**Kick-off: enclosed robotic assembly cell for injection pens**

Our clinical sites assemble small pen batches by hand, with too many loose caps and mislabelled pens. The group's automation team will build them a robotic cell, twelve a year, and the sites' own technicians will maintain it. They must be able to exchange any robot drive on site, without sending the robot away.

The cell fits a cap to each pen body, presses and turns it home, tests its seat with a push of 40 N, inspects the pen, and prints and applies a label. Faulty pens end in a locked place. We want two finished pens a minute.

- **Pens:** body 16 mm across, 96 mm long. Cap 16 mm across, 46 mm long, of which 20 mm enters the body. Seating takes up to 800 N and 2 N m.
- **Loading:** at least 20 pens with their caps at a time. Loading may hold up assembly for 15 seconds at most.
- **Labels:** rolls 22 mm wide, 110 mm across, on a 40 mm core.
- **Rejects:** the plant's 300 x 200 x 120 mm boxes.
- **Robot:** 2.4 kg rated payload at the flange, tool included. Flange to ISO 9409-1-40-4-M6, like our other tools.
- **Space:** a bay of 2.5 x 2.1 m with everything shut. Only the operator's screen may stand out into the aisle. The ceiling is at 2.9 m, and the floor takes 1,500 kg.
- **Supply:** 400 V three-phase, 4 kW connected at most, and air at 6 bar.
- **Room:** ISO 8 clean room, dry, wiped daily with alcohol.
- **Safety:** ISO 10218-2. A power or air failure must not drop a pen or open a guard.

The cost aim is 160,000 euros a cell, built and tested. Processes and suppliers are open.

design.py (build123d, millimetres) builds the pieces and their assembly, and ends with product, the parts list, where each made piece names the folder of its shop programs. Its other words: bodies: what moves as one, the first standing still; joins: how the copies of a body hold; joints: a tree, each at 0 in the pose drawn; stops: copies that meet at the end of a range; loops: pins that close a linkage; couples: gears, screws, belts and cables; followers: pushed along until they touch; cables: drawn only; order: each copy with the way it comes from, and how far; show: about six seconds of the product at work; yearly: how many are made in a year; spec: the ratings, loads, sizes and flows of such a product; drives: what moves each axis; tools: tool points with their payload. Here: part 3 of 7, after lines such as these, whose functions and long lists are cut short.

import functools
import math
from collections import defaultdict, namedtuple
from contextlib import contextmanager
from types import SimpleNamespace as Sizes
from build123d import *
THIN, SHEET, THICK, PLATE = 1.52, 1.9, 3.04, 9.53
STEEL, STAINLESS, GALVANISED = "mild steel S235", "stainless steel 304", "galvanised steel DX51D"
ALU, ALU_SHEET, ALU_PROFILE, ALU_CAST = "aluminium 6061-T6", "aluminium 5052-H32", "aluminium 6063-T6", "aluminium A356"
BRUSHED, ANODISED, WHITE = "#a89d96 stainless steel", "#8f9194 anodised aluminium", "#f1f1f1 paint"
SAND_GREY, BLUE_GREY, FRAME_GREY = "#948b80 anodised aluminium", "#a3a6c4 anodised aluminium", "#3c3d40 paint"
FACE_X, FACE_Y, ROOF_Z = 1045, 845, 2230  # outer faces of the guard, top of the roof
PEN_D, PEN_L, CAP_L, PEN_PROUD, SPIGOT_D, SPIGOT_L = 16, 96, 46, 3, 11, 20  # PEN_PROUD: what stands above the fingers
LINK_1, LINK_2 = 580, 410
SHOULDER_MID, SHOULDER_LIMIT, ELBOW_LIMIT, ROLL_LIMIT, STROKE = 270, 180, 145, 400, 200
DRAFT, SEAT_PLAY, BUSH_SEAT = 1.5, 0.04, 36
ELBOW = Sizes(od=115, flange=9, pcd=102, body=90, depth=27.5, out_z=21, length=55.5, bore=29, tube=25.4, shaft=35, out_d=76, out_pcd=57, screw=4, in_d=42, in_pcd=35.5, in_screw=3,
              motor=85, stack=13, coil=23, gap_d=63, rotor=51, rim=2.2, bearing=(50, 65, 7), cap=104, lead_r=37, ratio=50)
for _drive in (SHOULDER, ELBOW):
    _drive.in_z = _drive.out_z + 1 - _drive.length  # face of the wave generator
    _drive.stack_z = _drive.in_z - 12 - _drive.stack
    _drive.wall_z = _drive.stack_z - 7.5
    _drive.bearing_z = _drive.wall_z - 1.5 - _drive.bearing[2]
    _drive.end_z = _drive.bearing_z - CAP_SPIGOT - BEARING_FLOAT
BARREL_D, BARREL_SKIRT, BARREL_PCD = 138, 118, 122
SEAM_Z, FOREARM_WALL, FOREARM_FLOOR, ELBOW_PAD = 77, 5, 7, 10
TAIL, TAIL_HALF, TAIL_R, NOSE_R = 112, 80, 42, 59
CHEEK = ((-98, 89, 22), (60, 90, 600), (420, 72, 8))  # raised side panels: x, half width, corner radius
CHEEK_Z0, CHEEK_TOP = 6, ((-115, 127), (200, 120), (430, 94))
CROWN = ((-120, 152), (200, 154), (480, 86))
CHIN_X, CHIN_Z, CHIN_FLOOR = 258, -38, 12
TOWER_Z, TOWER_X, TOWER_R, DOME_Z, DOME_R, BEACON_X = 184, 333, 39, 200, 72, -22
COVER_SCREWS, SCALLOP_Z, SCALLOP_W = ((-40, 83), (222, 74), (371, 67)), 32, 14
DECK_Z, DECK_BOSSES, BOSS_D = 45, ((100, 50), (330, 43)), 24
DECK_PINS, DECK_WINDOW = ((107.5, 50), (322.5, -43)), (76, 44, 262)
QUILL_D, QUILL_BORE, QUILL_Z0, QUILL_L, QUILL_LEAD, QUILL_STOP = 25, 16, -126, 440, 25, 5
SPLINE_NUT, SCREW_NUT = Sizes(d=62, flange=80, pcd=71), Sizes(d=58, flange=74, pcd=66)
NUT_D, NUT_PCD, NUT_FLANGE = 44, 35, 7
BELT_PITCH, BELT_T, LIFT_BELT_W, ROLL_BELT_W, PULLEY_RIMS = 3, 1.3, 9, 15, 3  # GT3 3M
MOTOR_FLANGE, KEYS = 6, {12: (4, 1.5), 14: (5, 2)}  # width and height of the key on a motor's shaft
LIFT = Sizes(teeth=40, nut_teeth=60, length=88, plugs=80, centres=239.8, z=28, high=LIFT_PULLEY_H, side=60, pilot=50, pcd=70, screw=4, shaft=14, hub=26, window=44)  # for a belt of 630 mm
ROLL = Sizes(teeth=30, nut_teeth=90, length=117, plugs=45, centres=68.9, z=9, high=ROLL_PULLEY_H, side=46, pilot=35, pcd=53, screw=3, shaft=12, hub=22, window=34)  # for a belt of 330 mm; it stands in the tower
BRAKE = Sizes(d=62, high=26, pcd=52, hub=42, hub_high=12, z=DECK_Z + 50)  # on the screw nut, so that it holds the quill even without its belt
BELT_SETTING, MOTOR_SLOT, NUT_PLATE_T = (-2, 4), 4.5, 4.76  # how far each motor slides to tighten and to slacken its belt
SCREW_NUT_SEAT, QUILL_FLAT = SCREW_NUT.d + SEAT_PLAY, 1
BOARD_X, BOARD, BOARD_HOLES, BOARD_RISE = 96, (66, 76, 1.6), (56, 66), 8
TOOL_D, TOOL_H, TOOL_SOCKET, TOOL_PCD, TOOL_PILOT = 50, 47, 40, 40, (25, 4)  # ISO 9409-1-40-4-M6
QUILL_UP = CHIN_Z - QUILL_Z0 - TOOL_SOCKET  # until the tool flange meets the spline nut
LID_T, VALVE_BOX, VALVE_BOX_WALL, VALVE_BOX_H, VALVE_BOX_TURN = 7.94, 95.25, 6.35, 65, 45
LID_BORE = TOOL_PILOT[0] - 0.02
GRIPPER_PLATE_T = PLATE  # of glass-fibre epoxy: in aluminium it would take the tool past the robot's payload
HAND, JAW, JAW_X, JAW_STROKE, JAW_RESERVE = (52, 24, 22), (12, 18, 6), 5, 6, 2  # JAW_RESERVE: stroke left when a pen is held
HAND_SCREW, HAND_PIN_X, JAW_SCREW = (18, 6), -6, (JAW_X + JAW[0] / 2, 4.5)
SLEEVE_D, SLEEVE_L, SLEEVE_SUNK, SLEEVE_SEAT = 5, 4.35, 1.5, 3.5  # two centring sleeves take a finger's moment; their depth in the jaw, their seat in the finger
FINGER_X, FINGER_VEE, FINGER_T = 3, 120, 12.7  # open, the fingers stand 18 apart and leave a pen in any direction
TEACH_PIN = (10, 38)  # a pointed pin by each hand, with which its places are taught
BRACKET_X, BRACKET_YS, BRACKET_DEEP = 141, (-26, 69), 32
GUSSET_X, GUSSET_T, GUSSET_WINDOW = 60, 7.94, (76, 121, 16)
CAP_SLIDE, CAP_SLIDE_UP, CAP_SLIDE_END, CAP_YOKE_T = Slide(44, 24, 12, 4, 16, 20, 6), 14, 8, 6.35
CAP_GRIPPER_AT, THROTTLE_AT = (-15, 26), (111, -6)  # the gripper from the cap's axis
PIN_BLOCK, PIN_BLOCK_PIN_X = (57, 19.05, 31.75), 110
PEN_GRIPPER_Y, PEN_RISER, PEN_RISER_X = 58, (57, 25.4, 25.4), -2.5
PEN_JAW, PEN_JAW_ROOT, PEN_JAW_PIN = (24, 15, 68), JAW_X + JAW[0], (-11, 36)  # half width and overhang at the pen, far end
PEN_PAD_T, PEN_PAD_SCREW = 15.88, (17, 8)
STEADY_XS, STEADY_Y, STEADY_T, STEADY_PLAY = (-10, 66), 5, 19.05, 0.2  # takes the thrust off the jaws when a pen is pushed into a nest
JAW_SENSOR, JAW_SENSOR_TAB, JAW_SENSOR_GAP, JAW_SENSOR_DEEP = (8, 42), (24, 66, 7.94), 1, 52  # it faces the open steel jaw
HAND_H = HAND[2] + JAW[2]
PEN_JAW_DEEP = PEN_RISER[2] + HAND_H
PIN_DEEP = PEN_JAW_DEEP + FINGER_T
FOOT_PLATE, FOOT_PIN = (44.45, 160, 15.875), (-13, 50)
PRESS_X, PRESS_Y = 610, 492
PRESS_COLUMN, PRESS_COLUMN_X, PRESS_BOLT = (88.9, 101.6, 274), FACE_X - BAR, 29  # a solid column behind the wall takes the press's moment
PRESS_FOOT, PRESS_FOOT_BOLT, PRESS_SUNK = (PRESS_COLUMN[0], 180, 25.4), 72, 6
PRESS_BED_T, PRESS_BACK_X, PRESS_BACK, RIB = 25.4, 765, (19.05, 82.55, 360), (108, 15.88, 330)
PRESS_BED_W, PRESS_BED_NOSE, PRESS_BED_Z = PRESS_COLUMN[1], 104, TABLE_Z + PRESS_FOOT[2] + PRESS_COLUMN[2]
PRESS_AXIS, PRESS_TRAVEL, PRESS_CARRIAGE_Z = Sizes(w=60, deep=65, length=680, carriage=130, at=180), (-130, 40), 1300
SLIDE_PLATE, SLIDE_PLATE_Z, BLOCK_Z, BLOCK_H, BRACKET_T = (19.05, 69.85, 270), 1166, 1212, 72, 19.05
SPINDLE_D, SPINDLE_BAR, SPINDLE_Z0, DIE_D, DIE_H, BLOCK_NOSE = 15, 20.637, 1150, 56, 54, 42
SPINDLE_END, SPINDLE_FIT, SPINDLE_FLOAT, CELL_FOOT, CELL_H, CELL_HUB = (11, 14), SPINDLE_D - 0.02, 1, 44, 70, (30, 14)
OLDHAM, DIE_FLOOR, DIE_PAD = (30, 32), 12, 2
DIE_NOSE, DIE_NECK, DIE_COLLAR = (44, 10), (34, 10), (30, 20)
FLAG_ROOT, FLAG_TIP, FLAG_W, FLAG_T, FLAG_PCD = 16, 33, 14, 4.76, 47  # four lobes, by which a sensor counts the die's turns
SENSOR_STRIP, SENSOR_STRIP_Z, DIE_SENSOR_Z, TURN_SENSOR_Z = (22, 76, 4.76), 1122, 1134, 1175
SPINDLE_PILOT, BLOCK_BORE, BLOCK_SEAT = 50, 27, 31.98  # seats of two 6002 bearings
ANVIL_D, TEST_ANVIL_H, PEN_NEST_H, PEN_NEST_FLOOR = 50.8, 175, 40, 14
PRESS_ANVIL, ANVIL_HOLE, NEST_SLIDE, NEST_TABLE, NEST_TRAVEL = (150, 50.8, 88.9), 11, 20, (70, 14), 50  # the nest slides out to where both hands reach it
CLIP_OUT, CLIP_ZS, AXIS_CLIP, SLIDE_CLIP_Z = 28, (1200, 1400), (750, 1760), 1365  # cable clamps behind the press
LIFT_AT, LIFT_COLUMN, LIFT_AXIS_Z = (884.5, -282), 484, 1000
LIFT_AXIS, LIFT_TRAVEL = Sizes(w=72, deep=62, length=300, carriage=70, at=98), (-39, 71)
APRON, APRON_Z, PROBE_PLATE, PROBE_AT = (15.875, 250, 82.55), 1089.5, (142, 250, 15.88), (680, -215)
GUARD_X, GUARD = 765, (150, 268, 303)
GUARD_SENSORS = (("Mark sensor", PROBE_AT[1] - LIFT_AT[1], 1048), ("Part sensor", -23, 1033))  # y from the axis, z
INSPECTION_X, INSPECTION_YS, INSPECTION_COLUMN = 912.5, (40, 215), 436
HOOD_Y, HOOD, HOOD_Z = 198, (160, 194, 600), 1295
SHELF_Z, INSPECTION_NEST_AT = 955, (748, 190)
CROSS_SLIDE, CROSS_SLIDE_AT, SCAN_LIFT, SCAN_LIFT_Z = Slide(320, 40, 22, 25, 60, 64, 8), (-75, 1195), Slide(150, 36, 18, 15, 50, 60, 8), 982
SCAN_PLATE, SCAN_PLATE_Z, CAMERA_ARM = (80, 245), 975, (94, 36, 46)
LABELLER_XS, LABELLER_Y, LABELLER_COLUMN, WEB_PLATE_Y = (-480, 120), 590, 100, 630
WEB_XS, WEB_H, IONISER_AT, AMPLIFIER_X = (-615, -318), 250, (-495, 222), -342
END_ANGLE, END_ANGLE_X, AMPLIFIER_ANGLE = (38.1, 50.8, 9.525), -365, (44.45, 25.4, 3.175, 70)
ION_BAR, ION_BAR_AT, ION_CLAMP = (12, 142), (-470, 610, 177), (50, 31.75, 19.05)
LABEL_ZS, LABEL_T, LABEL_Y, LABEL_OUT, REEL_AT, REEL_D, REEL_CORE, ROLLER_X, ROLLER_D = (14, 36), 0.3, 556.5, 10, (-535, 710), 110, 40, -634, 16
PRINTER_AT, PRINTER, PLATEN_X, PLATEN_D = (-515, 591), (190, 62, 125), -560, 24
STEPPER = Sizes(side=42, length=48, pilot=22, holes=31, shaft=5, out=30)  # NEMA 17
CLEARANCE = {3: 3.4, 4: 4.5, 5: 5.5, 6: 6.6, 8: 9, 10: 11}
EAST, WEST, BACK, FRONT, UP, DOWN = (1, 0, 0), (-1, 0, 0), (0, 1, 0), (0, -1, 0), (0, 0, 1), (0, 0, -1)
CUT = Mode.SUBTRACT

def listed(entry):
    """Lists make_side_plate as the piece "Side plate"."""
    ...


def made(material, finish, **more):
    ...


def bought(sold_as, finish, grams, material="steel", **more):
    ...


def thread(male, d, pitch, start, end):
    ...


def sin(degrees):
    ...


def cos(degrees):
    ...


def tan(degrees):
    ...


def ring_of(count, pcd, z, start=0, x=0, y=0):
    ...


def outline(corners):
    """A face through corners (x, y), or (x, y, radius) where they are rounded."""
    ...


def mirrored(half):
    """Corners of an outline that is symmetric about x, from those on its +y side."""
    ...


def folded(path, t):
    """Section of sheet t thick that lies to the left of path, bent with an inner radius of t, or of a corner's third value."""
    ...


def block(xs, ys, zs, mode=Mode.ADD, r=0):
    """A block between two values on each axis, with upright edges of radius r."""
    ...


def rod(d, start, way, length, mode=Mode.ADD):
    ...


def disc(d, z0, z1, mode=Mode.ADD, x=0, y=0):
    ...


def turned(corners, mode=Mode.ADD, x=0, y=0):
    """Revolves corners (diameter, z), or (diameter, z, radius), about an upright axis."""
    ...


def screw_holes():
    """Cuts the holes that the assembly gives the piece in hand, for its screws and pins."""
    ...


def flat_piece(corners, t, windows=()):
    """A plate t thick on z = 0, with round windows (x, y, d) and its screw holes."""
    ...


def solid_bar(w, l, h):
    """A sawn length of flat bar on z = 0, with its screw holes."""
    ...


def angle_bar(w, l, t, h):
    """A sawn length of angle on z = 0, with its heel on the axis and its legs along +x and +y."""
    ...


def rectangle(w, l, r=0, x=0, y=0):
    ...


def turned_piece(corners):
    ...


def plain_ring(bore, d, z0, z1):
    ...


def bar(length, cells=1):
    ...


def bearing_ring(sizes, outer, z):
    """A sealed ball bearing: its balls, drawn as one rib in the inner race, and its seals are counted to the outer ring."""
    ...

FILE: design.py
# ======== Robot: outer link, an open casting with a cast cover. x runs from the elbow to the quill.


def forearm_plan(inset):
    kink, half, nose = CHEEK[1][0], TAIL_HALF - inset, NOSE_R - inset
    lean = math.degrees(math.atan2(half, LINK_2 - kink) - math.asin(nose / math.hypot(half, LINK_2 - kink)))
    return Pos(0, 0, SEAM_Z) * outline(mirrored([(inset - TAIL, half, TAIL_R - inset), (kink, half, 600), (LINK_2 + nose, nose / tan(45 + lean / 2), nose)]))


def cheek_plan(inset=0):
    return Pos(0, 0, SEAM_Z) * outline(mirrored([(x + end * inset, half - inset, r - inset) for (x, half, r), end in zip(CHEEK, (1, 0, -1))]))


def under_chin(floor, shift, chin):
    """All that lies below the link's stepped underside, seen from the side."""
    return Plane.XZ * outline([(-200, floor), (CHIN_X - 8 + shift, floor, 8), (CHIN_X + 2 + shift, chin + 12, 8), (LINK_2 - 55, chin), (LINK_2 - 55, chin - 40), (-200, chin - 40)])

def forearm_tub(inset, floor, chin):
    with BuildPart() as tub:
        extrude(-forearm_plan(inset), SEAM_Z - chin, taper=DRAFT)
        fillet(tub.faces().sort_by(Axis.Z)[0].edges(), 12 - inset)
        extrude(under_chin(floor, 1.4 * inset, chin + 0.01), 120, both=True, mode=CUT)
    return tub.part


def forearm_room():
    return forearm_tub(FOREARM_WALL, FOREARM_FLOOR, CHIN_Z + 8)


@functools.cache
def forearm_casting():
    outside, room = forearm_tub(0, 0, CHIN_Z), forearm_room()
    with BuildPart() as link:
        extrude(-cheek_plan(), SEAM_Z - CHEEK_Z0, taper=DRAFT)
        fillet(link.faces().sort_by(Axis.Z)[0].edges(), 3)
        add(outside)
        add(room, mode=CUT)
        turned([(0, 3), (BARREL_D, 3), (BARREL_D - 2, ELBOW_PAD), (0, ELBOW_PAD)])
        turned([(0, CHIN_Z + 5), (SPLINE_NUT.flange + 8, CHIN_Z + 5), (SPLINE_NUT.flange + 6, CHIN_Z + CHIN_FLOOR), (0, CHIN_Z + CHIN_FLOOR)], x=LINK_2)
        for x, y in DECK_BOSSES:
            foot = 3 if x < CHIN_X else CHIN_Z + 8
            for side in (-1, 1):
                turned([(0, foot), (BOSS_D + 2 * (DECK_Z - foot) * tan(DRAFT), foot), (BOSS_D, DECK_Z), (0, DECK_Z)], x=x, y=side * y)
    return link.part


def scallops():
    """Notches in the cheeks for the heads of the cover's screws."""
    return [rectangle(SCALLOP_W, 30, SCALLOP_W / 2 - 0.1, x, side * (y + 15 - SCALLOP_W / 2)) for x, y in COVER_SCREWS for side in (-1, 1)]


@made(ALU_CAST, WHITE)
def make_outer_link():
    casting = forearm_casting()
    with BuildPart() as link:
        add(casting)
        disc(ELBOW.cap + 0.1, 0, ELBOW_PAD, CUT)
        disc(SPLINE_NUT.d + SEAT_PLAY, CHIN_Z, CHIN_Z + CHIN_FLOOR, CUT, x=LINK_2)
        for corners in scallops():
            extrude(Pos(0, 0, -1) * outline(corners), SCALLOP_Z + 1, mode=CUT)
        screw_holes()
    return link.part


def above(arc, drop=0):
    with BuildSketch(Plane.XZ, mode=Mode.PRIVATE) as sky:
        with BuildLine():
            crown = ThreePointArc(*((x, z - drop) for x, z in arc))
            Polyline(crown @ 1, (arc[2][0], 300), (arc[0][0], 300), crown @ 0)
        make_face()
    return sky.sketch


def cover_hull(inset):
    """The crowned body with the dome over the elbow and the tower round the quill."""
    sky, foot, lean = above(CROWN, inset), SEAM_Z + 5, 5.5
    with BuildPart() as hull:
        extrude(forearm_plan(inset), 100, taper=2 * DRAFT)
        extrude(sky, 120, both=True, mode=CUT)
        fillet(hull.faces().sort_by(Axis.Z)[-1].edges(), 17 - inset)
        turned([(0, 115), (2 * (DOME_R - inset), 115), (2 * (DOME_R - inset - 4), DOME_Z - inset, 18 - inset), (0, DOME_Z - inset)])
        wide = 2 * (TOWER_R - inset + (TOWER_Z - inset - foot) * tan(lean))
        with BuildSketch(Plane.XY.offset(foot)), Locations(((TOWER_X + LINK_2) / 2, 0)):
            SlotCenterToCenter(LINK_2 - TOWER_X, wide)
        extrude(amount=TOWER_Z - inset - foot, taper=lean)
        fillet([e for e in hull.edges() if abs(e.center().Z - TOWER_Z + inset) < 0.01 and e.center().X > 2 * DOME_R], 4)
    return hull.part


def cover_cheeks(inset):
    sky = above(CHEEK_TOP, inset)
    with BuildPart() as cheeks:
        extrude(cheek_plan(inset), 70, taper=2 * DRAFT)
        extrude(sky, 120, both=True, mode=CUT)
        fillet(cheeks.faces().sort_by(Axis.Z)[-1].edges(), 2 if inset else 5)
    return cheeks.part


@functools.cache
def cover_room():
    """The cored inside, less the bosses of the screws."""
    parts = cover_hull(FOREARM_WALL), cover_cheeks(FOREARM_WALL)
    with BuildPart() as room:
        add(parts)
        for x, y in COVER_SCREWS:
            for side in (-1, 1):
                block((x - 7, x + 7), (side * (y - 6), side * (y + 20)), (SEAM_Z, SEAM_Z + 16), CUT, r=6)
    return room.part


@functools.cache
def cover_casting():
    parts, room = (cover_hull(0), cover_cheeks(0)), cover_room()
    with BuildPart() as cover:
        add(parts)
        add(room, mode=CUT)
    return cover.part


@made(ALU_CAST, WHITE)
def make_link_cover():
    casting = cover_casting()
    with BuildPart() as cover:
        add(casting)
        disc(BUSH_SEAT, TOWER_Z - 10, TOWER_Z, CUT, x=LINK_2)
        screw_holes()
    return cover.part


@made(ALU, "#e9e9e9 anodised aluminium")
def make_quill_bush():
    floor = QUILL_Z0 + QUILL_L + QUILL_UP - STROKE  # the quill's stop lands here
    return turned_piece([(QUILL_D + 1.2, floor - 6), (BUSH_SEAT - 1.5, floor - 6), (BUSH_SEAT - 0.08, floor - 4), (BUSH_SEAT - 0.08, TOWER_Z), (41, TOWER_Z), (41, TOWER_Z + 2), (29.5, TOWER_Z + 2), (29.5, floor), (QUILL_D + 1.2, floor)])


STUD_M10 = [thread(True, 10, 1.5, (0, 0, 0), (0, 0, -8))]


def user_port():
    return turned_piece([(6, -8), (10, -8), (10, 0), (17, 0), (17, 5), (14, 5), (14, 14), (6, 14)])


@bought("keyed user socket M10, 6 pole, 24 V", "#e6e6e6 nickel", 14, "brass", threads=STUD_M10)
def make_user_socket():
    return user_port()


@bought("self-sealing push-in air fitting M10", "#e6e6e6 nickel", 14, "brass", threads=STUD_M10)
def make_air_port():
    return user_port()


@bought("arm power lamp 24 V LED, M10", "#f4f0e0 plastic", 20, "PC", threads=STUD_M10)
def make_arm_beacon():
    return turned_piece([(0, -8), (10, -8), (10, 0), (36, 0), (32, 28, 12), (0, 28)])


# ======== Robot: quill and its drives

QUILL = "ball screw spline 25, lead 25, hollow, with rotary nuts in their bearings"


@bought(QUILL, "#dedede steel", 1000, "bearing steel", threads=[thread(False, QUILL_BORE, 1.5, (0, 0, QUILL_L - 14), (0, 0, QUILL_L))])
def make_quill():
    track = Plane.XZ * outline([(QUILL_D / 2 - 0.9, -0.6), (QUILL_D / 2 + 0.5, -1.8), (QUILL_D / 2 + 0.5, 1.8), (QUILL_D / 2 - 0.9, 0.6)])
    turn = Solid.sweep(track, Edge.make_helix(QUILL_LEAD, QUILL_LEAD, QUILL_D / 2), is_frenet=True)
    with BuildPart() as quill:
        turned([(QUILL_BORE, 0), (QUILL_D - 1, 0), (QUILL_D, 0.5), (QUILL_D, QUILL_L), (QUILL_BORE, QUILL_L)])
        with Locations((0, 0, (QUILL_L + TOOL_SOCKET) / 2)), PolarLocations(QUILL_D / 2, 2):
            Box(2.4, 3, QUILL_L - TOOL_SOCKET, mode=CUT)  # spline tracks
        block(QUILL_D, (QUILL_D / 2 - QUILL_FLAT, QUILL_D), (6, TOOL_SOCKET - 4), CUT)  # flat for the tool's set screws
        for k in range(int((QUILL_L - TOOL_SOCKET - 10) / QUILL_LEAD)):
            add(Pos(0, 0, TOOL_SOCKET + 4 + k * QUILL_LEAD) * turn, mode=CUT)
    return quill.part


@bought("stop plug M16 x 1.5 for a hollow quill", "#dedede steel", 22, threads=[thread(True, QUILL_BORE, 1.5, (0, 0, 0), (0, 0, -10))])
def make_quill_stop():
    with BuildPart() as plug:
        turned([(11, -10), (QUILL_BORE, -10), (QUILL_BORE, 0), (28, 0), (28, QUILL_STOP, 1), (11, QUILL_STOP)])
        with BuildSketch(Plane.XY.offset(QUILL_STOP)):
            RegularPolygon(6, 6, major_radius=False)
        extrude(amount=-4, mode=CUT)
    return plug.part


def nut_housing(nut, z0, seat, z1):
    return turned_piece([(NUT_D + 0.1, z0), (nut.d, z0), (nut.d, seat), (nut.flange, seat), (nut.flange, seat + NUT_FLANGE), (nut.d, seat + NUT_FLANGE), (nut.d, z1), (NUT_D + 0.1, z1),
                         (NUT_D + 0.1, z1 - 6), (NUT_D + 6.1, z1 - 6), (NUT_D + 6.1, z1 - 16), (NUT_D + 0.1, z1 - 16)])


def rotary_nut(z0, z1, race, keys):
    with BuildPart() as nut:
        disc(NUT_D, z0, z1)
        disc(NUT_D + 6, race - 15.95, race - 6.05)
        disc(QUILL_D + 0.06, z0, z1, CUT)
        if keys:
            with Locations((0, 0, (z0 + z1) / 2)), PolarLocations(QUILL_D / 2, 2):
                Box(2.2, 2.94, z1 - z0)
        screw_holes()
    return nut.part


@bought(QUILL, "grey steel", 520, "bearing steel")
def make_spline_nut_housing():
    return nut_housing(SPLINE_NUT, CHIN_Z, CHIN_Z + CHIN_FLOOR, ROLL.z - 5)


@bought(QUILL, "bright steel", 390, "bearing steel")
def make_spline_nut():
    return rotary_nut(CHIN_Z, ROLL.z, ROLL.z - 5, True)


@bought(QUILL, "grey steel", 480, "bearing steel")
def make_screw_nut_housing():
    return nut_housing(SCREW_NUT, DECK_Z, DECK_Z + PLATE, BRAKE.z)


@bought(QUILL, "bright steel", 430, "bearing steel")
def make_screw_nut():
    return rotary_nut(LIFT.z + LIFT.high, BRAKE.z + 2, BRAKE.z, False)


QUILL_BRAKE = "spring-applied brake, hollow, 62 mm, 2 N m, released by 24 V 7 W"


@bought(QUILL_BRAKE, "blackened steel", 260)
def make_quill_brake():
    bore = BRAKE.hub + 0.1
    return turned_piece([(bore, 2.5), (NUT_D + 1, 2.5), (NUT_D + 1, 0), (BRAKE.d, 0), (BRAKE.d, BRAKE.high), (bore, BRAKE.high), (bore, 10.05), (bore + 4, 10.05), (bore + 4, 5.95), (bore, 5.95)])


@bought(QUILL_BRAKE, "bright steel", 70)
def make_quill_brake_disc():
    top = 2 + BRAKE.hub_high
    return turned_piece([(QUILL_D + 2, 2), (BRAKE.hub, 2), (BRAKE.hub, 6), (BRAKE.hub + 4, 6), (BRAKE.hub + 4, 10), (BRAKE.hub, 10), (BRAKE.hub, top), (QUILL_D + 2, top)])


def pulley_d(teeth):
    return teeth * BELT_PITCH / math.pi - 0.76


def pulley(teeth, high, bore, hub=0):
    with BuildPart() as wheel:
        disc(pulley_d(teeth), 0, high)
        with Locations((0, 0, high / 2)), PolarLocations(pulley_d(teeth) / 2 - 0.3, teeth):
            Cylinder(0.9, high, mode=CUT)
        for z in (0, high - 1):
            disc(pulley_d(teeth) + 4, z, z + 1)
        if hub:
            disc(hub, high, high + 7)
            block(KEYS[bore][0], (-bore / 2 - KEYS[bore][1] - 0.2, 0), (0, high + 7), CUT)
        disc(bore, 0, high + 7, CUT)
        screw_holes()
    return wheel.part


@bought("timing pulley GT3 3M, 60 teeth, 9 mm belt, flange mounting", "aluminium", 62, "aluminium")
def make_screw_nut_pulley():
    return pulley(LIFT.nut_teeth, LIFT.high, QUILL_D + 2)


@bought("timing pulley GT3 3M, 90 teeth, 15 mm belt, flange mounting", "aluminium", 240, "aluminium")
def make_spline_nut_pulley():
    return pulley(ROLL.nut_teeth, ROLL.high, QUILL_D + 2)


@bought("timing pulley GT3 3M, 40 teeth, 9 mm belt, bore 14 with keyway", "aluminium", 36, "aluminium")
def make_lift_pulley():
    return pulley(LIFT.teeth, LIFT.high, LIFT.shaft, LIFT.hub)


@bought("timing pulley GT3 3M, 30 teeth, 15 mm belt, bore 12 with keyway", "aluminium", 29, "aluminium")
def make_roll_pulley():
    return pulley(ROLL.teeth, ROLL.high, ROLL.shaft, ROLL.hub)


def belt(m):
    """Round the nut's pulley at the origin and the motor's at -x."""
    lean = math.degrees(math.asin((pulley_d(m.nut_teeth) - pulley_d(m.teeth)) / 2 / m.centres))
    with BuildPart() as loop:  # drawn without its teeth
        for grow, mode in ((BELT_T, Mode.ADD), (0, CUT)):
            big, small = pulley_d(m.nut_teeth) / 2 + grow, pulley_d(m.teeth) / 2 + grow
            extrude(outline(mirrored([(-m.centres - small, small / tan(45 + lean / 2), small), (big, big / tan(45 - lean / 2), big)])), m.high - PULLEY_RIMS, mode=mode)
    return loop.part


@bought("timing belt round-tooth 3 mm, 9 wide, endless, 630 long, 210 teeth", "black rubber", 14, "rubber", flexible=True)
def make_lift_belt():
    return belt(LIFT)


@bought("timing belt round-tooth 3 mm, 15 wide, high-torque for 300 N, endless, 330 long, 110 teeth", "black rubber", 13, "rubber", flexible=True)
def make_roll_belt():
    return belt(ROLL)


def servo_case(side, length, pilot, shaft, plugs):
    """A square-flanged motor on z = 0, with its corners relieved for screws and its plugs toward -x at the height plugs."""
    with BuildPart() as case:
        block(side, side, (0, MOTOR_FLANGE), r=4)
        with BuildSketch(Plane.XY.offset(MOTOR_FLANGE)):
            RegularPolygon(side / 2 - 1, 8, major_radius=False, rotation=22.5)
        extrude(amount=length - MOTOR_FLANGE)
        disc(pilot, -3, 0)
        for y in (-side / 5, side / 5):
            block((-side / 2 - side / 6, 0), (y - side / 8, y + side / 8), (plugs - side / 3, plugs), r=2)
        disc(shaft + 0.06, -3, 22, CUT)
        disc(shaft + 8, 22, 48, CUT)
        screw_holes()
    return case.part


def servo_shaft(shaft, reach):
    """With its key toward -y, or else a flat toward -x."""
    with BuildPart() as spindle:
        turned([(0, -reach), (shaft - 1, -reach), (shaft, 0.5 - reach), (shaft, 22.05), (shaft + 7.5, 22.05), (shaft + 7.5, 47.95), (0, 47.95)])
        if shaft in KEYS:
            block(KEYS[shaft][0], (-shaft / 2 - KEYS[shaft][1], 0), (2 - reach, 18 - reach))
        else:
            block((-shaft, 1 - shaft / 2), shaft, (-reach, 20 - reach), CUT)
    return spindle.part


LIFT_MOTOR = "servo motor 60 mm, 200 W, 0.64 N m, 230 V, with a battery-free multi-turn absolute encoder"
ROLL_MOTOR = "servo gear motor 46 mm, 100 W, 230 V, planetary 5 to 1, 1.4 N m, output bearings for 780 N, with a battery-free multi-turn absolute encoder"


@bought(LIFT_MOTOR, "#26272a paint", 780, "aluminium")
def make_lift_motor():
    return servo_case(LIFT.side, LIFT.length, LIFT.pilot, LIFT.shaft, LIFT.plugs)


@bought(LIFT_MOTOR, "bright steel", 130)
def make_lift_motor_shaft():
    return servo_shaft(LIFT.shaft, DECK_Z + PLATE - LIFT.z)


@bought(ROLL_MOTOR, "#26272a paint", 820, "aluminium")
def make_roll_motor():
    return servo_case(ROLL.side, ROLL.length, ROLL.pilot, ROLL.shaft, ROLL.plugs)


@bought(ROLL_MOTOR, "bright steel", 110)
def make_roll_motor_shaft():
    return servo_shaft(ROLL.shaft, DECK_Z + PLATE - ROLL.z)


def setting_slot(wide, x=0, y=0):
    """The room in which a motor's pilot or screw at x, y slides while its belt is set."""
    return outline(rectangle(wide + BELT_SETTING[1] - BELT_SETTING[0], wide, wide / 2 - 0.1, x + sum(BELT_SETTING) / 2, y))


def motor_screws(m, z=0):
    return ring_of(4, m.pcd, z, 45, x=LINK_2 - m.centres)


@made(ALU, "aluminium")
def make_drive_deck():
    with BuildPart() as deck:
        extrude(outline(mirrored([(58, 62, 8), (120, 62, 40), (345, 54, 30), (LINK_2 + 43, 42, 40)])), PLATE, dir=UP)
        disc(SCREW_NUT_SEAT, 0, PLATE, CUT, x=LINK_2)
        extrude(outline(rectangle(*DECK_WINDOW[:2], 10, DECK_WINDOW[2])), PLATE, dir=UP, mode=CUT)  # to see and guide the belts
        for m in (LIFT, ROLL):
            extrude(setting_slot(m.pilot + 0.6, LINK_2 - m.centres), PLATE, dir=UP, mode=CUT)
            for x, y, _ in motor_screws(m):
                extrude(setting_slot(MOTOR_SLOT, x, y), PLATE, dir=UP, mode=CUT)
        screw_holes()
    return deck.part


def nut_plate(m):
    """Slides under the deck with its motor, so that the belt is set from above with one key."""
    return flat_piece(rectangle(m.side + 2, m.side + 2, 4), NUT_PLATE_T, [(0, 0, m.window)])


@made(STEEL, "zinc steel")
def make_lift_nut_plate():
    return nut_plate(LIFT)


@made(STEEL, "zinc steel")
def make_roll_nut_plate():
    return nut_plate(ROLL)


@bought("hexagon standoff M3 x 8, male and female", "brass", 2, "brass", threads=[thread(True, 3, 0.5, (0, 0, 0), (0, 0, -6))])
def make_board_standoff():
    with BuildPart() as standoff:
        with BuildSketch():
            RegularPolygon(2.75, 6, major_radius=False)
        extrude(amount=BOARD_RISE)
        disc(3, -6, 0)
        screw_holes()
    return standoff.part


@made("FR4", "green")
def make_arm_board():
    return flat_piece(rectangle(*BOARD[:2]), BOARD[2])


# ======== Gripper. z = 0 is the end of the quill.


@made(ALU, "#e9e9e9 anodised aluminium")
def make_tool_flange():
    floor, pilot, deep = TOOL_SOCKET - TOOL_H, TOOL_PILOT[0] + 0.02, TOOL_PILOT[1]
    return turned_piece([(14, floor + deep), (pilot, floor + deep), (pilot, floor + 0.5), (pilot + 1, floor), (TOOL_D, floor), (TOOL_D, TOOL_SOCKET - 1.5), (TOOL_D - 3, TOOL_SOCKET),
                         (QUILL_D + 1, TOOL_SOCKET), (QUILL_D + 0.02, TOOL_SOCKET - 0.5), (QUILL_D + 0.02, 0), (14, 0)])


@bought("centring ring 25 x 14 for an ISO 9409-1 flange", "bright steel", 30)
def make_centring_ring():
    d, top = TOOL_PILOT[0], LID_T + TOOL_PILOT[1] - 0.5
    return turned_piece([(14, 0), (d - 1, 0), (d, 0.5), (d, top - 0.5), (d - 1, top), (14, top)])


@made(ALU, "#3b3c3e anodised aluminium")
def make_valve_box_lid():
    return flat_piece(rectangle(VALVE_BOX, VALVE_BOX, 2), LID_T, [(0, 0, LID_BORE)])


@made(ALU, "#857b72 anodised aluminium")
def make_valve_box():
    with BuildPart() as box:
        with BuildSketch():
            Rectangle(VALVE_BOX, VALVE_BOX)
            Rectangle(VALVE_BOX - 2 * VALVE_BOX_WALL, VALVE_BOX - 2 * VALVE_BOX_WALL, mode=CUT)
        extrude(amount=VALVE_BOX_H)
        screw_holes()
    return box.part


@bought("double solenoid valve, two 3/2, normally closed, 24 V 1 W, with silencer", "#1f55b0 plastic", 45, "PBT")
def make_gripper_valve():
    with BuildPart() as valve:
        block(38, 26, (0, 10), r=2)
        for y in (-7, 7):
            rod(8, (-9, y, 11), EAST, 18)
        screw_holes()
    return valve.part


@made("FR4", "#a9b08a plastic")
def make_gripper_plate():
    near, far = BRACKET_YS[0] - 2, BRACKET_YS[1] + 1
    corners = [(0, -72, 6), (72, -40, 20), (BRACKET_X, near, 2), (BRACKET_X, far, 2), (88, 82, 10), (70, 114, 8), (-10, 147, 6), (-55, 102, 6), (-72, 0, 6)]
    return flat_piece(corners, GRIPPER_PLATE_T, [(0, 0, 24), (84, 38, 40)])


GRIPPER = "parallel gripper 52, spring closed with 40 N, opened by its pneumatic cylinder at 6 bar, 8 mm a jaw"


@bought(GRIPPER, "#7f9aa6 anodised aluminium", 85, "aluminium")
def make_gripper_body():
    w, l, h = HAND
    with BuildPart() as body:
        block(w, l, (-h, 0), r=2)
        for side in (-1, 1):
            track = (side * (JAW_X - JAW_RESERVE), side * (JAW_X + JAW[0] + JAW_STROKE))
            block(track, 10.06, (-h, 3 - h), CUT)
            block(track, 14.06, (3 - h, 9 - h), CUT)
            block(w, (side * l / 2, side * (l / 2 - 2)), (-12, -9), CUT)  # sensor groove
        screw_holes()
    return body.part


@bought(GRIPPER, "bright steel", 18)
def make_gripper_jaw():
    h, xs = HAND[2], (JAW_X, JAW_X + JAW[0])
    with BuildPart() as jaw:
        block(xs, JAW[1], (-HAND_H, -h - 0.2))
        block(xs, 10, (-h - 1, 4 - h))
        block(xs, 14, (3.03 - h, 8.97 - h))
        for side in (-1, 1):
            disc(SLEEVE_D, -HAND_H, SLEEVE_SUNK - HAND_H, CUT, JAW_SCREW[0], side * JAW_SCREW[1])
        screw_holes()
    return jaw.part


@bought("centring sleeve 5 x 4.35 for an M3 screw, hardened", "bright steel", 0.4)
def make_centring_sleeve():
    bore, d, top = CLEARANCE[3], SLEEVE_D, SLEEVE_L
    return turned_piece([(bore, 0), (d - 0.6, 0), (d, 0.3), (d, top - 0.3), (d - 0.6, top), (bore, top)])


def finger_vee(side, far=1):
    """The vee that centres a plain pen on two lines, toward +y; far: the radius at that end."""
    apex = PEN_D / 2 / sin(FINGER_VEE / 2)
    mouth = (apex - FINGER_X) * tan(FINGER_VEE / 2)
    return [(side * FINGER_X, -mouth, 1), (side * apex, 0, 4), (side * FINGER_X, mouth, far)]


@made("acetal (POM)", "#8fc487 plastic")
def make_outer_cap_finger():
    vee, (x, y) = finger_vee(1, 4), CAP_GRIPPER_AT
    return flat_piece([*vee, (x + JAW_X, y - 9, 2), (x + JAW_X, y + 11, 2), (3, y + 11, 2), (16, y - 6, 6), (16, vee[0][1], 2)], FINGER_T)


@made("acetal (POM)", "#8fc487 plastic")
def make_inner_cap_finger():
    vee, (x, y) = finger_vee(-1), CAP_GRIPPER_AT
    return flat_piece([*vee, (x - 1, y - 11, 4), (x - 1, y + 11, 2), (x - 18, y + 11, 2), (x - 18, y - 8, 2), (x - 7, y - 13, 5), (x, vee[0][1], 2)], FINGER_T)


@made(ALU, "#8088a0 anodised aluminium")
def make_hand_bracket():
    """x runs along the plate's y, y is up."""
    (near, far), leg = BRACKET_YS, BRACKET_YS[1] - PIN_BLOCK[1]
    return flat_piece([(near, 0), (far, 0), (far, -PIN_DEEP, 2), (leg, -PIN_DEEP, 2), (leg, -BRACKET_DEEP, 4), (near, -BRACKET_DEEP, 2)], PLATE)


@made(ALU, "#8088a0 anodised aluminium")
def make_hand_gusset():
    (tip, root, deep), end = GUSSET_WINDOW, BRACKET_X - PLATE
    return flat_piece([(GUSSET_X, 0), (tip, 0), (root, -deep, 2), (root, 0), (end, 0), (end, -BRACKET_DEEP), (root - 3, -BRACKET_DEEP, 4), (GUSSET_X, -14, 2)], GUSSET_T)


@made("acetal (POM)", "#8d8d8b plastic")
def make_pin_block():
    return solid_bar(*PIN_BLOCK)


@bought("pointed teach pin 10 x 38 with an M5 stud, stainless", "#8f9296 stainless steel", 22, STAINLESS, threads=[thread(True, 5, 0.8, (0, 0, 0), (0, 0, -6))])
def make_teach_pin():
    d, long = TEACH_PIN
    with BuildPart() as pin:
        turned([(0, -6), (4, -6), (5, -5.5), (5, 0), (d, 0), (d, long - 7), (4, long - 5), (4, long - 2), (0.6, long), (0, long)])
        for side in (-1, 1):
            block((side * 4, side * d), d, (4, 12), CUT)  # spanner flats
    return pin.part


def slide_body(s):
    """A guided air slide along x, mounted on z = 0."""
    track = (s.start, s.start + s.table + s.travel)
    with BuildPart() as body:
        block((0, s.length), s.w, (0, s.h), r=1.5)
        block(track, s.w / 3 + 0.06, (0.8 * s.h, s.h), CUT)
        block(track, s.w / 2 + 0.06, (0.55 * s.h, 0.8 * s.h), CUT)
        for side in (-1, 1):
            block((0, s.length), (side * s.w / 2, side * (s.w / 2 - 2)), (0.3 * s.h, 0.3 * s.h + 3), CUT)  # sensor groove
        screw_holes()
    return body.part


def slide_table(s, end=0):
    """With an end plate of that thickness, it is as long as the body."""
    tongue = (s.start, s.start + s.table)
    with BuildPart() as table:
        block((0, s.length + end) if end else tongue, s.w, (s.h + 0.2, s.h + s.t))
        block(tongue, s.w / 3, (0.7 * s.h, s.h + 1))
        block(tongue, s.w / 2, (0.55 * s.h + 0.03, 0.8 * s.h - 0.03))
        if end:
            block((s.length + 0.3, s.length + end), s.w, (0.5, s.h + s.t))
        screw_holes()
    return table.part


CAP_DRIVE = "pneumatic mini slide, cylinder 8 x 20, 6 bar, spring return, with an end plate"


@bought(CAP_DRIVE, "#2b2c2f anodised aluminium", 45, "aluminium")
def make_cap_slide_body():
    return slide_body(CAP_SLIDE)


@bought(CAP_DRIVE, "#3a3c42 anodised aluminium", 35, "aluminium")
def make_cap_slide_table():
    return slide_table(CAP_SLIDE, CAP_SLIDE_END)


@made(ALU, "#8fa3c8 anodised aluminium")
def make_cap_yoke():
    return flat_piece(rectangle(*HAND[:2], 2), CAP_YOKE_T)


@bought("one-way flow control valve M5, upright, fed through its stud", "#a9b1d6 plastic", 14, "PBT", threads=[thread(True, 5, 0.8, (0, 0, 0), (0, 0, -GRIPPER_PLATE_T))])
def make_slide_throttle():
    return turned_piece([(2.5, -GRIPPER_PLATE_T), (5, -GRIPPER_PLATE_T), (5, 0), (10, 0), (10, 5), (13, 5), (13, 19), (7, 19), (7, 22), (11, 22), (11, 27), (0, 27), (0, 10), (2.5, 10)])


@made(ALU, "#8d9a9c anodised aluminium")
def make_pen_riser():
    return solid_bar(*PEN_RISER)


def pen_jaw(side):
    wide, tip, far = PEN_JAW
    return flat_piece([(side * x, y, r) for x, y, r in ((FINGER_X, -tip, 2), (wide, -tip, 2), (wide, tip + 2, 8), (PEN_JAW_ROOT, 2 * tip, 8), (PEN_JAW_ROOT, far, 2), (FINGER_X, far, 2))], FINGER_T)


@made("acetal (POM)", "#6f9c6c plastic")
def make_left_pen_jaw():
    return pen_jaw(-1)


@made("acetal (POM)", "#6f9c6c plastic")
def make_right_pen_jaw():
    return pen_jaw(1)


@made("acetal (POM)", "#6f9c6c plastic")
def make_pen_pad():
    wide, tip, _ = PEN_JAW
    return flat_piece([(FINGER_X, -tip, 1), *finger_vee(1), (FINGER_X, tip, 1), (wide, tip, 2), (wide, -tip, 2)], PEN_PAD_T)


@made("acetal (POM)", "#6f9c6c plastic")
def make_jaw_steady():
    """Its foot lies over both jaws; y is up."""
    (near, far), deep = STEADY_XS, PEN_JAW_DEEP - STEADY_PLAY
    return flat_piece([(near, 0, 1), (far, 0, 1), (far, 8 - deep, 3), (far - 28, -deep, 6), (near, -deep, 2)], STEADY_T)


@made(ALU, "#55585f anodised aluminium")
def make_jaw_sensor_tab():
    wide, high, t = JAW_SENSOR_TAB
    return flat_piece(rectangle(wide, high, 3, y=-high / 2), t)


@bought("inductive sensor, flush, range 2 mm, smooth barrel 8 with a plug of 12, 24 V, jaw open", "black plastic", 22, "PBT")
def make_jaw_sensor():
    d, long = JAW_SENSOR
    return turned_piece([(0, 0), (d - 0.04, 0), (d - 0.04, 17), (12, 17), (12, long - 1), (10, long), (0, long)])


# ======== Stations: stands and shared units


@made(ALU, "aluminium")
def make_column_foot():
    return flat_piece(rectangle(*FOOT_PLATE[:2]), FOOT_PLATE[2])


@made(ALU, SAND_GREY)
def make_press_column():
    return solid_bar(*PRESS_COLUMN)


@made(ALU_PROFILE, SAND_GREY)
def make_lift_column():
    return bar(LIFT_COLUMN, 2)


@made(ALU_PROFILE, BLUE_GREY)
def make_inspection_column():
    return bar(INSPECTION_COLUMN, 2)


@made(ALU_PROFILE, "aluminium")
def make_labeller_column():
    return bar(LABELLER_COLUMN, 2)


@made("acetal (POM)", "#7cc49a plastic")
def make_pen_nest():
    return turned_piece([(0, 0), (34, 0), (34, PEN_NEST_H - 1), (32, PEN_NEST_H), (PEN_D + 2.3, PEN_NEST_H), (PEN_D + 0.3, PEN_NEST_H - 1), (PEN_D + 0.3, PEN_NEST_FLOOR), (0, PEN_NEST_FLOOR)])


@bought("vision sensor with light, working distance 50 mm, 24 V 5 W", "#7d756a paint", 260, "aluminium")
def make_vision_sensor():
    with BuildPart() as sensor:
        block(48, 45, (0, 70), r=2)
        disc(26, 68, 70, CUT)
        screw_holes()
    return sensor.part


@bought("contrast sensor 24 V, sensing distance 10 mm, for the pen's mark", "#7d756a paint", 240, "aluminium")
def make_mark_sensor():
    face = GUARD_X - PROBE_AT[0] - PEN_D / 2 - 10
    with BuildPart() as sensor:
        block(48, 45, (0, face), r=2)
        disc(18, face - 1, face, CUT)
        screw_holes()
    return sensor.part


@bought("diffuse photoelectric sensor 24 V with a swivel lens, range 150 mm, part present", "#8a8174 plastic", 90, "PBT")
def make_part_sensor():
    lens = Vector(8, 14, 18)
    pen = Vector(PROBE_AT[1] - LIFT_AT[1] - GUARD_SENSORS[1][1], lens.Y, GUARD_X - PROBE_AT[0])
    with BuildPart() as sensor:
        block(48, 48, (0, 24), r=2)
        rod(12, lens, pen - lens, 20)  # aimed at the pen in the nest
        screw_holes()
    return sensor.part


@bought("cable clamp 22 with a rubber liner, on a foot", "black plastic", 25, "PA6")
def make_cable_clamp():
    with BuildPart() as clamp:
        block(19, 60, (0, 5))
        block(19, 24, (0, CLIP_OUT))
        rod(30, (0, -12, CLIP_OUT), BACK, 24)
        rod(22, (0, -12, CLIP_OUT), BACK, 24, CUT)
        screw_holes()
    return clamp.part


def axis_case(a, travel, motor):
    """A ball screw axis with its back on x = 0 and its carriage toward -x; its motor, of that length, stands on top."""
    track = (a.at + travel[0], a.at + a.carriage + travel[1])
    with BuildPart() as case:
        block((-a.deep, 0), a.w, (0, a.length), r=3)
        block((-a.deep, 6 - a.deep), 20.06, track, CUT)
        block((6 - a.deep, 20 - a.deep), 36.06, track, CUT)
        top = a.length + motor
        block((-a.deep + 1, -1), 60, (a.length, a.length + 0.3 * motor), r=6)
        block((-a.deep + 4, -4), 54, (a.length, top), r=6)
        for y in (-15, 15):
            block((-a.deep - 18, -20), (y - 11, y + 11), (top - 62, top - 10), r=4)  # plugs
        screw_holes()
    return case.part


def axis_carriage(a):
    with BuildPart() as carriage:
        zs = (a.at, a.at + a.carriage)
        block((-a.deep - 9, -a.deep - 0.3), a.w, zs)
        block((-a.deep - 1, 7 - a.deep), 20, zs)
        block((6.03 - a.deep, 19.97 - a.deep), 36, zs)
        screw_holes()
    return carriage.part


# ======== Press station: a servo slide with a driven spindle. Its plates are drawn about the spindle's y.

PRESS_DRIVE = "linear actuator, ball screw axis 60, 170 mm, 1000 N, servo motor 230 V 400 W with brake"
SPINDLE_MOTOR = "servo gear motor 60 mm, 200 W, 230 V, planetary 5 to 1, 2.8 N m"
SPINDLE_SHANK = BLOCK_Z + BLOCK_H + SPINDLE_FLOAT - SPINDLE_Z0
SPINDLE_NECK = BLOCK_Z + BLOCK_H + CELL_FOOT + CELL_H + CELL_HUB[1] + 4  # where its upper end begins
SLIDE_X = PRESS_BACK_X - PRESS_AXIS.deep - 9 - SLIDE_PLATE[0] - PRESS_X  # from the spindle to the slide plate


@made(ALU, "aluminium")
def make_press_foot():
    return solid_bar(*PRESS_FOOT)


@made(STEEL, "#8d8880 paint")
def make_press_bed():
    return flat_piece(mirrored([(PRESS_BED_NOSE, PRESS_BED_W / 2), (FACE_X - PRESS_X, PRESS_BED_W / 2)]), PRESS_BED_T)


@made(ALU, SAND_GREY)
def make_press_back():
    return flat_piece(rectangle(*PRESS_BACK[1:], y=PRESS_BACK[2] / 2), PRESS_BACK[0])


@made(ALU, SAND_GREY)
def make_press_rib():
    return flat_piece([(0, 0), (RIB[0], 0), (RIB[0], 26), (6, RIB[2]), (0, RIB[2])], RIB[1])


@bought(PRESS_DRIVE, "#63666a anodised aluminium", 6400, "aluminium")
def make_press_axis():
    return axis_case(PRESS_AXIS, PRESS_TRAVEL, 180)

@bought(PRESS_DRIVE, "#63666a anodised aluminium", 700, "aluminium")
def make_press_carriage():
    return axis_carriage(PRESS_AXIS)


@made(ALU, "#aaa298 anodised aluminium")
def make_slide_plate():
    return flat_piece(rectangle(*SLIDE_PLATE[1:], y=SLIDE_PLATE[2] / 2), SLIDE_PLATE[0])


@made(ALU, "#aaa298 anodised aluminium")
def make_motor_bracket():
    return flat_piece(mirrored([(-BLOCK_NOSE - 4, SLIDE_PLATE[1] / 2), (SLIDE_X + SLIDE_PLATE[0], SLIDE_PLATE[1] / 2)]), BRACKET_T, [(0, 0, SPINDLE_PILOT + SEAT_PLAY)])


@made(ALU, "#aaa298 anodised aluminium")
def make_spindle_block():
    with BuildPart() as bearer:
        block((-BLOCK_NOSE, SLIDE_X), SLIDE_PLATE[1], (0, BLOCK_H))
        disc(BLOCK_BORE, 0, BLOCK_H, CUT)
        for z in (0, BLOCK_H - 9):
            disc(BLOCK_SEAT, z, z + 9, CUT)
        screw_holes()
    return bearer.part


@listed({"bought": "BEARING 6002"})
def make_spindle_bearing_outer():
    return bearing_ring((SPINDLE_D, 32, 9), True, 0)


@listed({"bought": "BEARING 6002"})
def make_spindle_bearing_inner():
    return bearing_ring((SPINDLE_D, 32, 9), False, 0)


@made(STAINLESS, "stainless steel")
def make_press_spindle():
    """It slides in its bearings and floats in the coupling, so that only the load cell holds it along its axis."""
    shank, neck, (end, long) = SPINDLE_FIT, SPINDLE_NECK - SPINDLE_Z0, SPINDLE_END
    return turned_piece([(0, 0), (shank - 1, 0), (shank, 0.5), (shank, SPINDLE_SHANK), (SPINDLE_BAR, SPINDLE_SHANK), (SPINDLE_BAR, neck), (end, neck), (end, neck + long - 0.5), (end - 1, neck + long), (0, neck + long)])


@bought("Oldham coupling 30, bores 11, 9 N m, free by 1 mm across and 0.5 mm along its axis", "aluminium", 55, "aluminium")
def make_spindle_coupling():  # hubs and disc as one piece
    (d, long), bore = OLDHAM, SPINDLE_END[0] + 0.02
    return turned_piece([(bore, 0), (d, 0), (d, 12), (d - 1, 12), (d - 1, long - 12), (d, long - 12), (d, long), (bore, long)])


@made(STAINLESS, "#a9a396 stainless steel")
def make_press_die():
    (nose, low), (neck, shoulder) = DIE_NOSE, (DIE_NECK[0], DIE_H - DIE_NECK[1])
    return turned_piece([(PEN_D + 3, 0), (nose - 4, 0), (nose, 2), (nose, low), (DIE_D - 2, low), (DIE_D, low + 1), (DIE_D, shoulder), (neck, shoulder), (neck, DIE_H - 1), (neck - 2, DIE_H),
                         (SPINDLE_D + 1, DIE_H), (SPINDLE_FIT + 0.03, DIE_H - 0.5), (SPINDLE_FIT + 0.03, 22), (12, 22), (12, DIE_FLOOR + DIE_PAD), (PEN_D + 0.3, DIE_FLOOR + DIE_PAD), (PEN_D + 0.3, 1.35)])


@bought("friction washer 16 x 12 x 2, polyurethane 95 A", "#b5651d plastic", 0.2, "TPU")
def make_die_pad():
    """Turns the cap."""
    return plain_ring(12, PEN_D + 0.2, 0, DIE_PAD)


@made(ALU, "#aaa298 anodised aluminium")
def make_load_cell_foot():
    return plain_ring(26, 76, 0, CELL_FOOT)


LOAD_CELL = "force sensor 2 kN, 24 V, with a hollow shaft on its own thrust bearings"


@bought(LOAD_CELL, "#d9d71c paint", 520, "aluminium")
def make_load_cell():
    with BuildPart() as cell:
        disc(76, 0, 13)
        block(52, 52, (13, CELL_H), r=5)
        rod(16, (0, 0, 44), BACK, 42)  # socket
        disc(CELL_HUB[0] + 0.1, 0, CELL_H, CUT)
        disc(CELL_HUB[0] + 8.1, 20, 34, CUT)
        screw_holes()
    return cell.part


@bought(LOAD_CELL, "bright steel", 280)
def make_load_cell_shaft():
    (d, proud), bore = CELL_HUB, 21
    return turned_piece([(bore, 1), (d, 1), (d, 20.03), (d + 8, 20.03), (d + 8, 33.97), (d, 33.97), (d, CELL_H + proud), (bore, CELL_H + proud)])


@bought(SPINDLE_MOTOR, "#6d7074 paint", 2300, "aluminium")
def make_spindle_motor():
    return servo_case(66, 290, SPINDLE_PILOT, 11, 125)


@bought(SPINDLE_MOTOR, "bright steel", 96)
def make_spindle_motor_shaft():
    return servo_shaft(SPINDLE_END[0], BRACKET_T)


@made(ALU, "#aaa298 anodised aluminium")
def make_die_flag():
    lobe = [(FLAG_ROOT, -FLAG_ROOT, 4), (FLAG_TIP, -FLAG_W / 2, 2), (FLAG_TIP, FLAG_W / 2, 2)]
    return flat_piece([(x * cos(a) - y * sin(a), x * sin(a) + y * cos(a), r) for a in range(0, 360, 90) for x, y, r in lobe], FLAG_T, [(0, 0, DIE_NECK[0] + 0.5)])


@bought("set collar 15 x 30 x 20, stainless", "stainless steel", 80, STAINLESS)
def make_die_collar():
    """Keeps the height of an exchanged die."""
    d, high = DIE_COLLAR
    return turned_piece([(SPINDLE_D + 0.02, 0), (d - 2, 0), (d, 1), (d, high - 1), (d - 2, high), (SPINDLE_D + 0.02, high)])


@made(ALU, "#aaa298 anodised aluminium")
def make_sensor_strip():
    wide, high, t = SENSOR_STRIP
    return flat_piece(rectangle(wide, high, 2, y=high / 2), t)


def side_sensor(long, high, deep):
    """A sensor that reaches toward -x from its screws, with a window at its tip and a plug at its root."""
    with BuildPart() as sensor:
        block((8 - long, 11), high, (0, deep), r=1.5)
        block((-long, 9 - long), high - 3, (1, deep - 1), r=1)
        block((3 - long, 7 - long), high - 7, (0, 2), CUT)
        rod(6, (11, 0, deep / 2), EAST, 7)
        screw_holes()
    return sensor.part


@bought("laser distance sensor 24 V with a swivel lens, range 50 to 150 mm, cap height", "#9aa0bb plastic", 70, "PBT")
def make_die_sensor():
    case, lens = side_sensor(88, 22, 14), Vector(-83, -5, 4)
    cap = Vector(-SLIDE_X - SLIDE_PLATE[0] / 2, CAP_ON - DIE_SENSOR_Z, -SLIDE_PLATE[1] / 2 - SENSOR_STRIP[2])
    with BuildPart() as sensor:
        add(case)
        rod(6, lens, cap - lens, 7)  # aimed under the die at the cap's top
    return sensor.part


@bought("diffuse photoelectric sensor 24 V, flat, background suppressed beyond 18 mm, for the die's turns", "#9aa0bb plastic", 25, "PBT")
def make_turn_sensor():
    return side_sensor(60, 12, 10)


@made(ALU, "aluminium")
def make_press_anvil():
    with BuildPart() as anvil:
        block(*PRESS_ANVIL[:2], (0, PRESS_ANVIL[2]))
        screw_holes()
    return anvil.part


NEST_DRIVE = "pneumatic slide table, cylinder 16 x 50, 6 bar, 3 kN on its guide, with adjustable stops"


@bought(NEST_DRIVE, "#9aa0b4 anodised aluminium", 420, "aluminium")
def make_nest_slide():
    track = NEST_TABLE[0] + NEST_TRAVEL
    with BuildPart() as body:
        block(*PRESS_ANVIL[:2], (0, NEST_SLIDE), r=2)
        block(track, 20.06, (NEST_SLIDE - 5, NEST_SLIDE), CUT)
        block(track, 32.06, (NEST_SLIDE - 13, NEST_SLIDE - 5), CUT)
        screw_holes()
    return body.part


@bought(NEST_DRIVE, "bright steel", 380)
def make_nest_table():
    long, high = NEST_TABLE
    with BuildPart() as table:
        block(long, PRESS_ANVIL[1], (NEST_SLIDE + 0.2, NEST_SLIDE + high))
        block(long, 20, (NEST_SLIDE - 6, NEST_SLIDE + 1))
        block(long, 32, (NEST_SLIDE - 12.97, NEST_SLIDE - 5.03))
        screw_holes()
    return table.part


@bought("pneumatic collet chuck 16, 6 bar, holds 4 N m", "#9aa0bb anodised aluminium", 210, "aluminium")
def make_pen_chuck():  # holds the pen while the die turns its cap; drawn open, as one piece
    return turned_piece([(0, 0), (44, 0), (44, PEN_NEST_H - 1), (42, PEN_NEST_H), (PEN_D + 3.3, PEN_NEST_H), (PEN_D + 0.3, PEN_NEST_H - 1.5), (PEN_D + 0.3, PEN_NEST_FLOOR), (0, PEN_NEST_FLOOR)])


# ======== Test station: a lift brings a force probe down on the pen's cap


@made(ALU, "aluminium")
def make_test_anvil():
    return turned_piece([(0, 0), (ANVIL_D, 0), (ANVIL_D, TEST_ANVIL_H), (0, TEST_ANVIL_H)])


@bought("force probe 50 N with sprung tip, 24 V", "#a9d8bb plastic", 140, "aluminium")
def make_test_probe():  # its tip gives 6 mm; it is drawn out, as one piece
    with BuildPart() as probe:
        block(22, 34, (0, 74), r=3)
        turned([(0, -58), (4, -58), (6, -44), (11.8, -40), (11.8, 0), (0, 0)])
        screw_holes()
    return probe.part


LIFT_DRIVE = "linear actuator, ball screw axis 72, 110 mm, 500 N, servo motor 230 V 200 W with brake"


@bought(LIFT_DRIVE, "#7b7d7c anodised aluminium", 4300, "aluminium")
def make_lift_axis():
    return axis_case(LIFT_AXIS, LIFT_TRAVEL, 237)


@bought(LIFT_DRIVE, "#7b7d7c anodised aluminium", 450, "aluminium")
def make_lift_carriage():
    return axis_carriage(LIFT_AXIS)


@made(ALU, SAND_GREY)
def make_lift_apron():
    return flat_piece(rectangle(*APRON[1:], y=APRON[2] / 2), APRON[0])


@made(ALU, SAND_GREY)
def make_probe_plate():
    deep, wide, t = PROBE_PLATE
    return flat_piece(mirrored([(-deep, wide / 2 - 55, 10), (50 - deep, wide / 2, 10), (0, wide / 2)]), t)


@made(STAINLESS, "#8a8174 stainless steel")
def make_lift_guard():
    deep, wide, high = GUARD
    with BuildPart() as guard:
        extrude(Pos(0, 0, 3 * SHEET) * folded([(deep, wide / 2), (0, wide / 2), (0, -wide / 2), (deep, -wide / 2)], SHEET), high - 3 * SHEET, dir=UP)
        extrude(Plane.XZ * folded([(0, high), (0, SHEET), (-26, SHEET)], SHEET), wide / 2 - 2.5 * SHEET, both=True)
        screw_holes()
    return guard.part


# ======== Inspection station: one camera looks down on the nest, another at its side. Its upright plates have x along the cell's y, and y up.


@made(ALU, BLUE_GREY)
def make_inspection_back():
    near, far, top = HOOD_Y - HOOD[1] / 2 + SHEET, HOOD_Y + HOOD[1] / 2 - SHEET, HOOD_Z + HOOD[2] - 6
    return flat_piece([(-115, 900 - SHELF_Z, 4), (far, 900 - SHELF_Z, 4), (far, top - SHELF_Z, 2), (near, top - SHELF_Z, 2), (near, HOOD_Z - 3 - SHELF_Z, 5), (-115, HOOD_Z - 3 - SHELF_Z, 4)], PLATE,
                      [(y, HOOD_Z - 28 - SHELF_Z, 10) for y in (-95, -20)])


@made(ALU, BLUE_GREY)
def make_inspection_front():
    return flat_piece([(-128, 0), (270, 0), (270, 282, 3), (-80, 282, 3), (-80, 250, 5), (-128, 250, 3)], PLATE)


@made(ALU, BLUE_GREY)
def make_inspection_cheek():
    return flat_piece(rectangle(135, 300, 2), PLATE)


@made(ALU, BLUE_GREY)
def make_inspection_shelf():
    return flat_piece([(-184, 20, 5), (0, 20), (0, 300), (-184, 300, 5)], PLATE)


CROSS_DRIVE = "pneumatic guided slide 320, cylinder 16 x 64, 6 bar, with adjustable stops"
SCAN_DRIVE = "pneumatic guided slide 150, cylinder 12 x 60, 6 bar, with adjustable stops"


@bought(CROSS_DRIVE, "#9499b8 anodised aluminium", 760, "aluminium")
def make_cross_slide_body():
    return slide_body(CROSS_SLIDE)


@bought(CROSS_DRIVE, "#b4b8d2 anodised aluminium", 160, "aluminium")
def make_cross_slide_table():
    return slide_table(CROSS_SLIDE)


@bought(SCAN_DRIVE, "#9499b8 anodised aluminium", 280, "aluminium")
def make_scan_lift_body():
    return slide_body(SCAN_LIFT)


@bought(SCAN_DRIVE, "#b4b8d2 anodised aluminium", 100, "aluminium")
def make_scan_lift_table():
    return slide_table(SCAN_LIFT)


@made(ALU, BLUE_GREY)
def make_scan_plate():
    """Broad on the cross slide, narrow under the lift."""
    (wide, high), narrow = SCAN_PLATE, SCAN_LIFT.w / 2 + 6
    side = [(narrow, 0, 3), (narrow, high - 90, 8), (wide / 2, high - 70, 5), (wide / 2, high, 3)]
    return flat_piece([*side, *((-x, y, r) for x, y, r in reversed(side))], PLATE, [(s * 22, high - 58, 12) for s in (-1, 1)])


@made(ALU_SHEET, BLUE_GREY)
def make_camera_arm():
    long, foot, high = CAMERA_ARM
    with BuildPart() as arm:
        extrude(folded([(0, -foot), (0, 0), (-long, 0)], THICK), high / 2, both=True)
        screw_holes()
    return arm.part


@made(ALU_SHEET, "#a3a6c4 paint")
def make_inspection_hood():
    deep, wide, high = HOOD
    with BuildPart() as hood:
        extrude(folded([(deep, wide / 2), (0, wide / 2), (0, -wide / 2), (deep, -wide / 2)], SHEET), high - 3 * SHEET, dir=UP)
        extrude(Plane.XZ * folded([(deep - 22, high), (0, high), (0, 0)], SHEET), wide / 2 - 2.5 * SHEET, both=True)
        screw_holes()
    return hood.part


@bought("inspection camera with ring light and image processor, 24 V 30 W", "#3d4046 paint", 5200, "aluminium")
def make_camera_head():
    with BuildPart() as head:
        block(130, 400, (0, 125), r=6)
        rod(60, (0, -180, 72), (0, -cos(26), sin(26)), 50)  # lens, aimed at the nest
        screw_holes()
    return head.part


# ======== Labeller: a platen feeds and prints the web, a belt rolls the pen into its label


@made(ALU, "#8f9aae anodised aluminium")
def make_labeller_deck():
    corners = [(-653, 478), (188, 478), (188, 520), (300, 520), (341, 560), (341, 630), (258, 688), (120, 688), (120, 645), (-239, 645), (-239, 720), (-440, 720), (-440, 745), (-653, 745)]
    return flat_piece([(x, y - LABELLER_Y, 5) for x, y in corners], PLATE)


@made(ALU, "#b5b0aa anodised aluminium")
def make_web_plate():
    return flat_piece([(WEB_XS[0], 0), (WEB_XS[1], 0), (WEB_XS[1], WEB_H), (WEB_XS[0], WEB_H, 4)], PLATE)


@made(ALU, "#b5b0aa anodised aluminium")
def make_end_angle():
    return angle_bar(*END_ANGLE, WEB_H)


@made(ALU, "#b5b0aa anodised aluminium")
def make_amplifier_angle():
    return angle_bar(*AMPLIFIER_ANGLE)


def module(w, l, h):
    """A plain bought unit on z = 0."""
    with BuildPart() as unit:
        block(w, l, (0, h), r=3)
        screw_holes()
    return unit.part


@bought("supply unit for an ionising bar, 24 V 6 W", "#3b66b5 anodised aluminium", 380, "aluminium")
def make_ioniser_unit():
    with BuildPart() as unit:
        block(90, 62, (0, 8), r=2)
        block(66, 56, (8, 30), r=3)
        for x in (-28, 28):
            block((x - 1.5, x + 1.5), 56, (27, 30), CUT)
        with Locations((6, 0, 30)), GridLocations(18, 34, 2, 2):
            Hole(3, 3)  # lamps and trimmers
        screw_holes()
    return unit.part


@bought("ionising bar 12 x 142, shockless", "#c9c4bc plastic", 40, "PBT")
def make_ionising_bar():
    """Takes the charge off the web."""
    d, long = ION_BAR
    return turned_piece([(0, 0), (d - 0.04, 0), (d - 0.04, long - 1), (d - 2, long), (0, long)])


@made(ALU, "#8b8780 anodised aluminium")
def make_ion_bar_clamp():
    return solid_bar(*ION_CLAMP)


@bought("fibre amplifier for a label gap sensor, 24 V", "#3b66b5 anodised aluminium", 120, "aluminium")
def make_label_sensor():
    with BuildPart() as unit:
        block(36, 70, (0, 18), r=2)
        block(36, (-16, 35), (18, 25), r=2)
        disc(12, 25, 28, y=18)  # teach button
        for x in (-6, 6):
            rod(5, (x, -35, 9), FRONT, 4)  # fibre ports
        screw_holes()
    return unit.part


@bought("thermal transfer printer with a ribbon cassette and a sprung head of 26 mm, 24 V 60 W", "#b0b0ae paint", 2600, "aluminium")
def make_label_printer():
    (w, l, h), x, reach = PRINTER, PLATEN_X - PRINTER_AT[0], LABEL_Y + LABEL_T - PRINTER_AT[1]
    with BuildPart() as printer:
        block(w, l, (0, h), r=3)
        extrude(Pos(0, 0, LABEL_ZS[0] - 0.5) * outline([(x - 12, -l / 2), (x - 3, reach), (x + 3, reach), (x + 12, -l / 2)]), 26, dir=UP)  # print head
        block(w - 40, (-l / 2, 1.5 - l / 2), (55, h - 12), CUT)  # cassette door
        screw_holes()
    return printer.part


LABEL_DRIVE = "stepper motor NEMA 17 with a built-in driver, 24 V 0.8 A, 0.4 N m"


@bought(LABEL_DRIVE, "#2e2f31 paint", 300, "aluminium")
def make_label_motor():
    m = STEPPER
    with BuildPart() as case:
        block(m.side, m.side, (-m.length, 0), r=4)
        disc(m.pilot, 0, 2)
        disc(m.shaft + 0.06, -10, 2, CUT)
        disc(22.1, -34, -10, CUT)
        screw_holes()
    return case.part
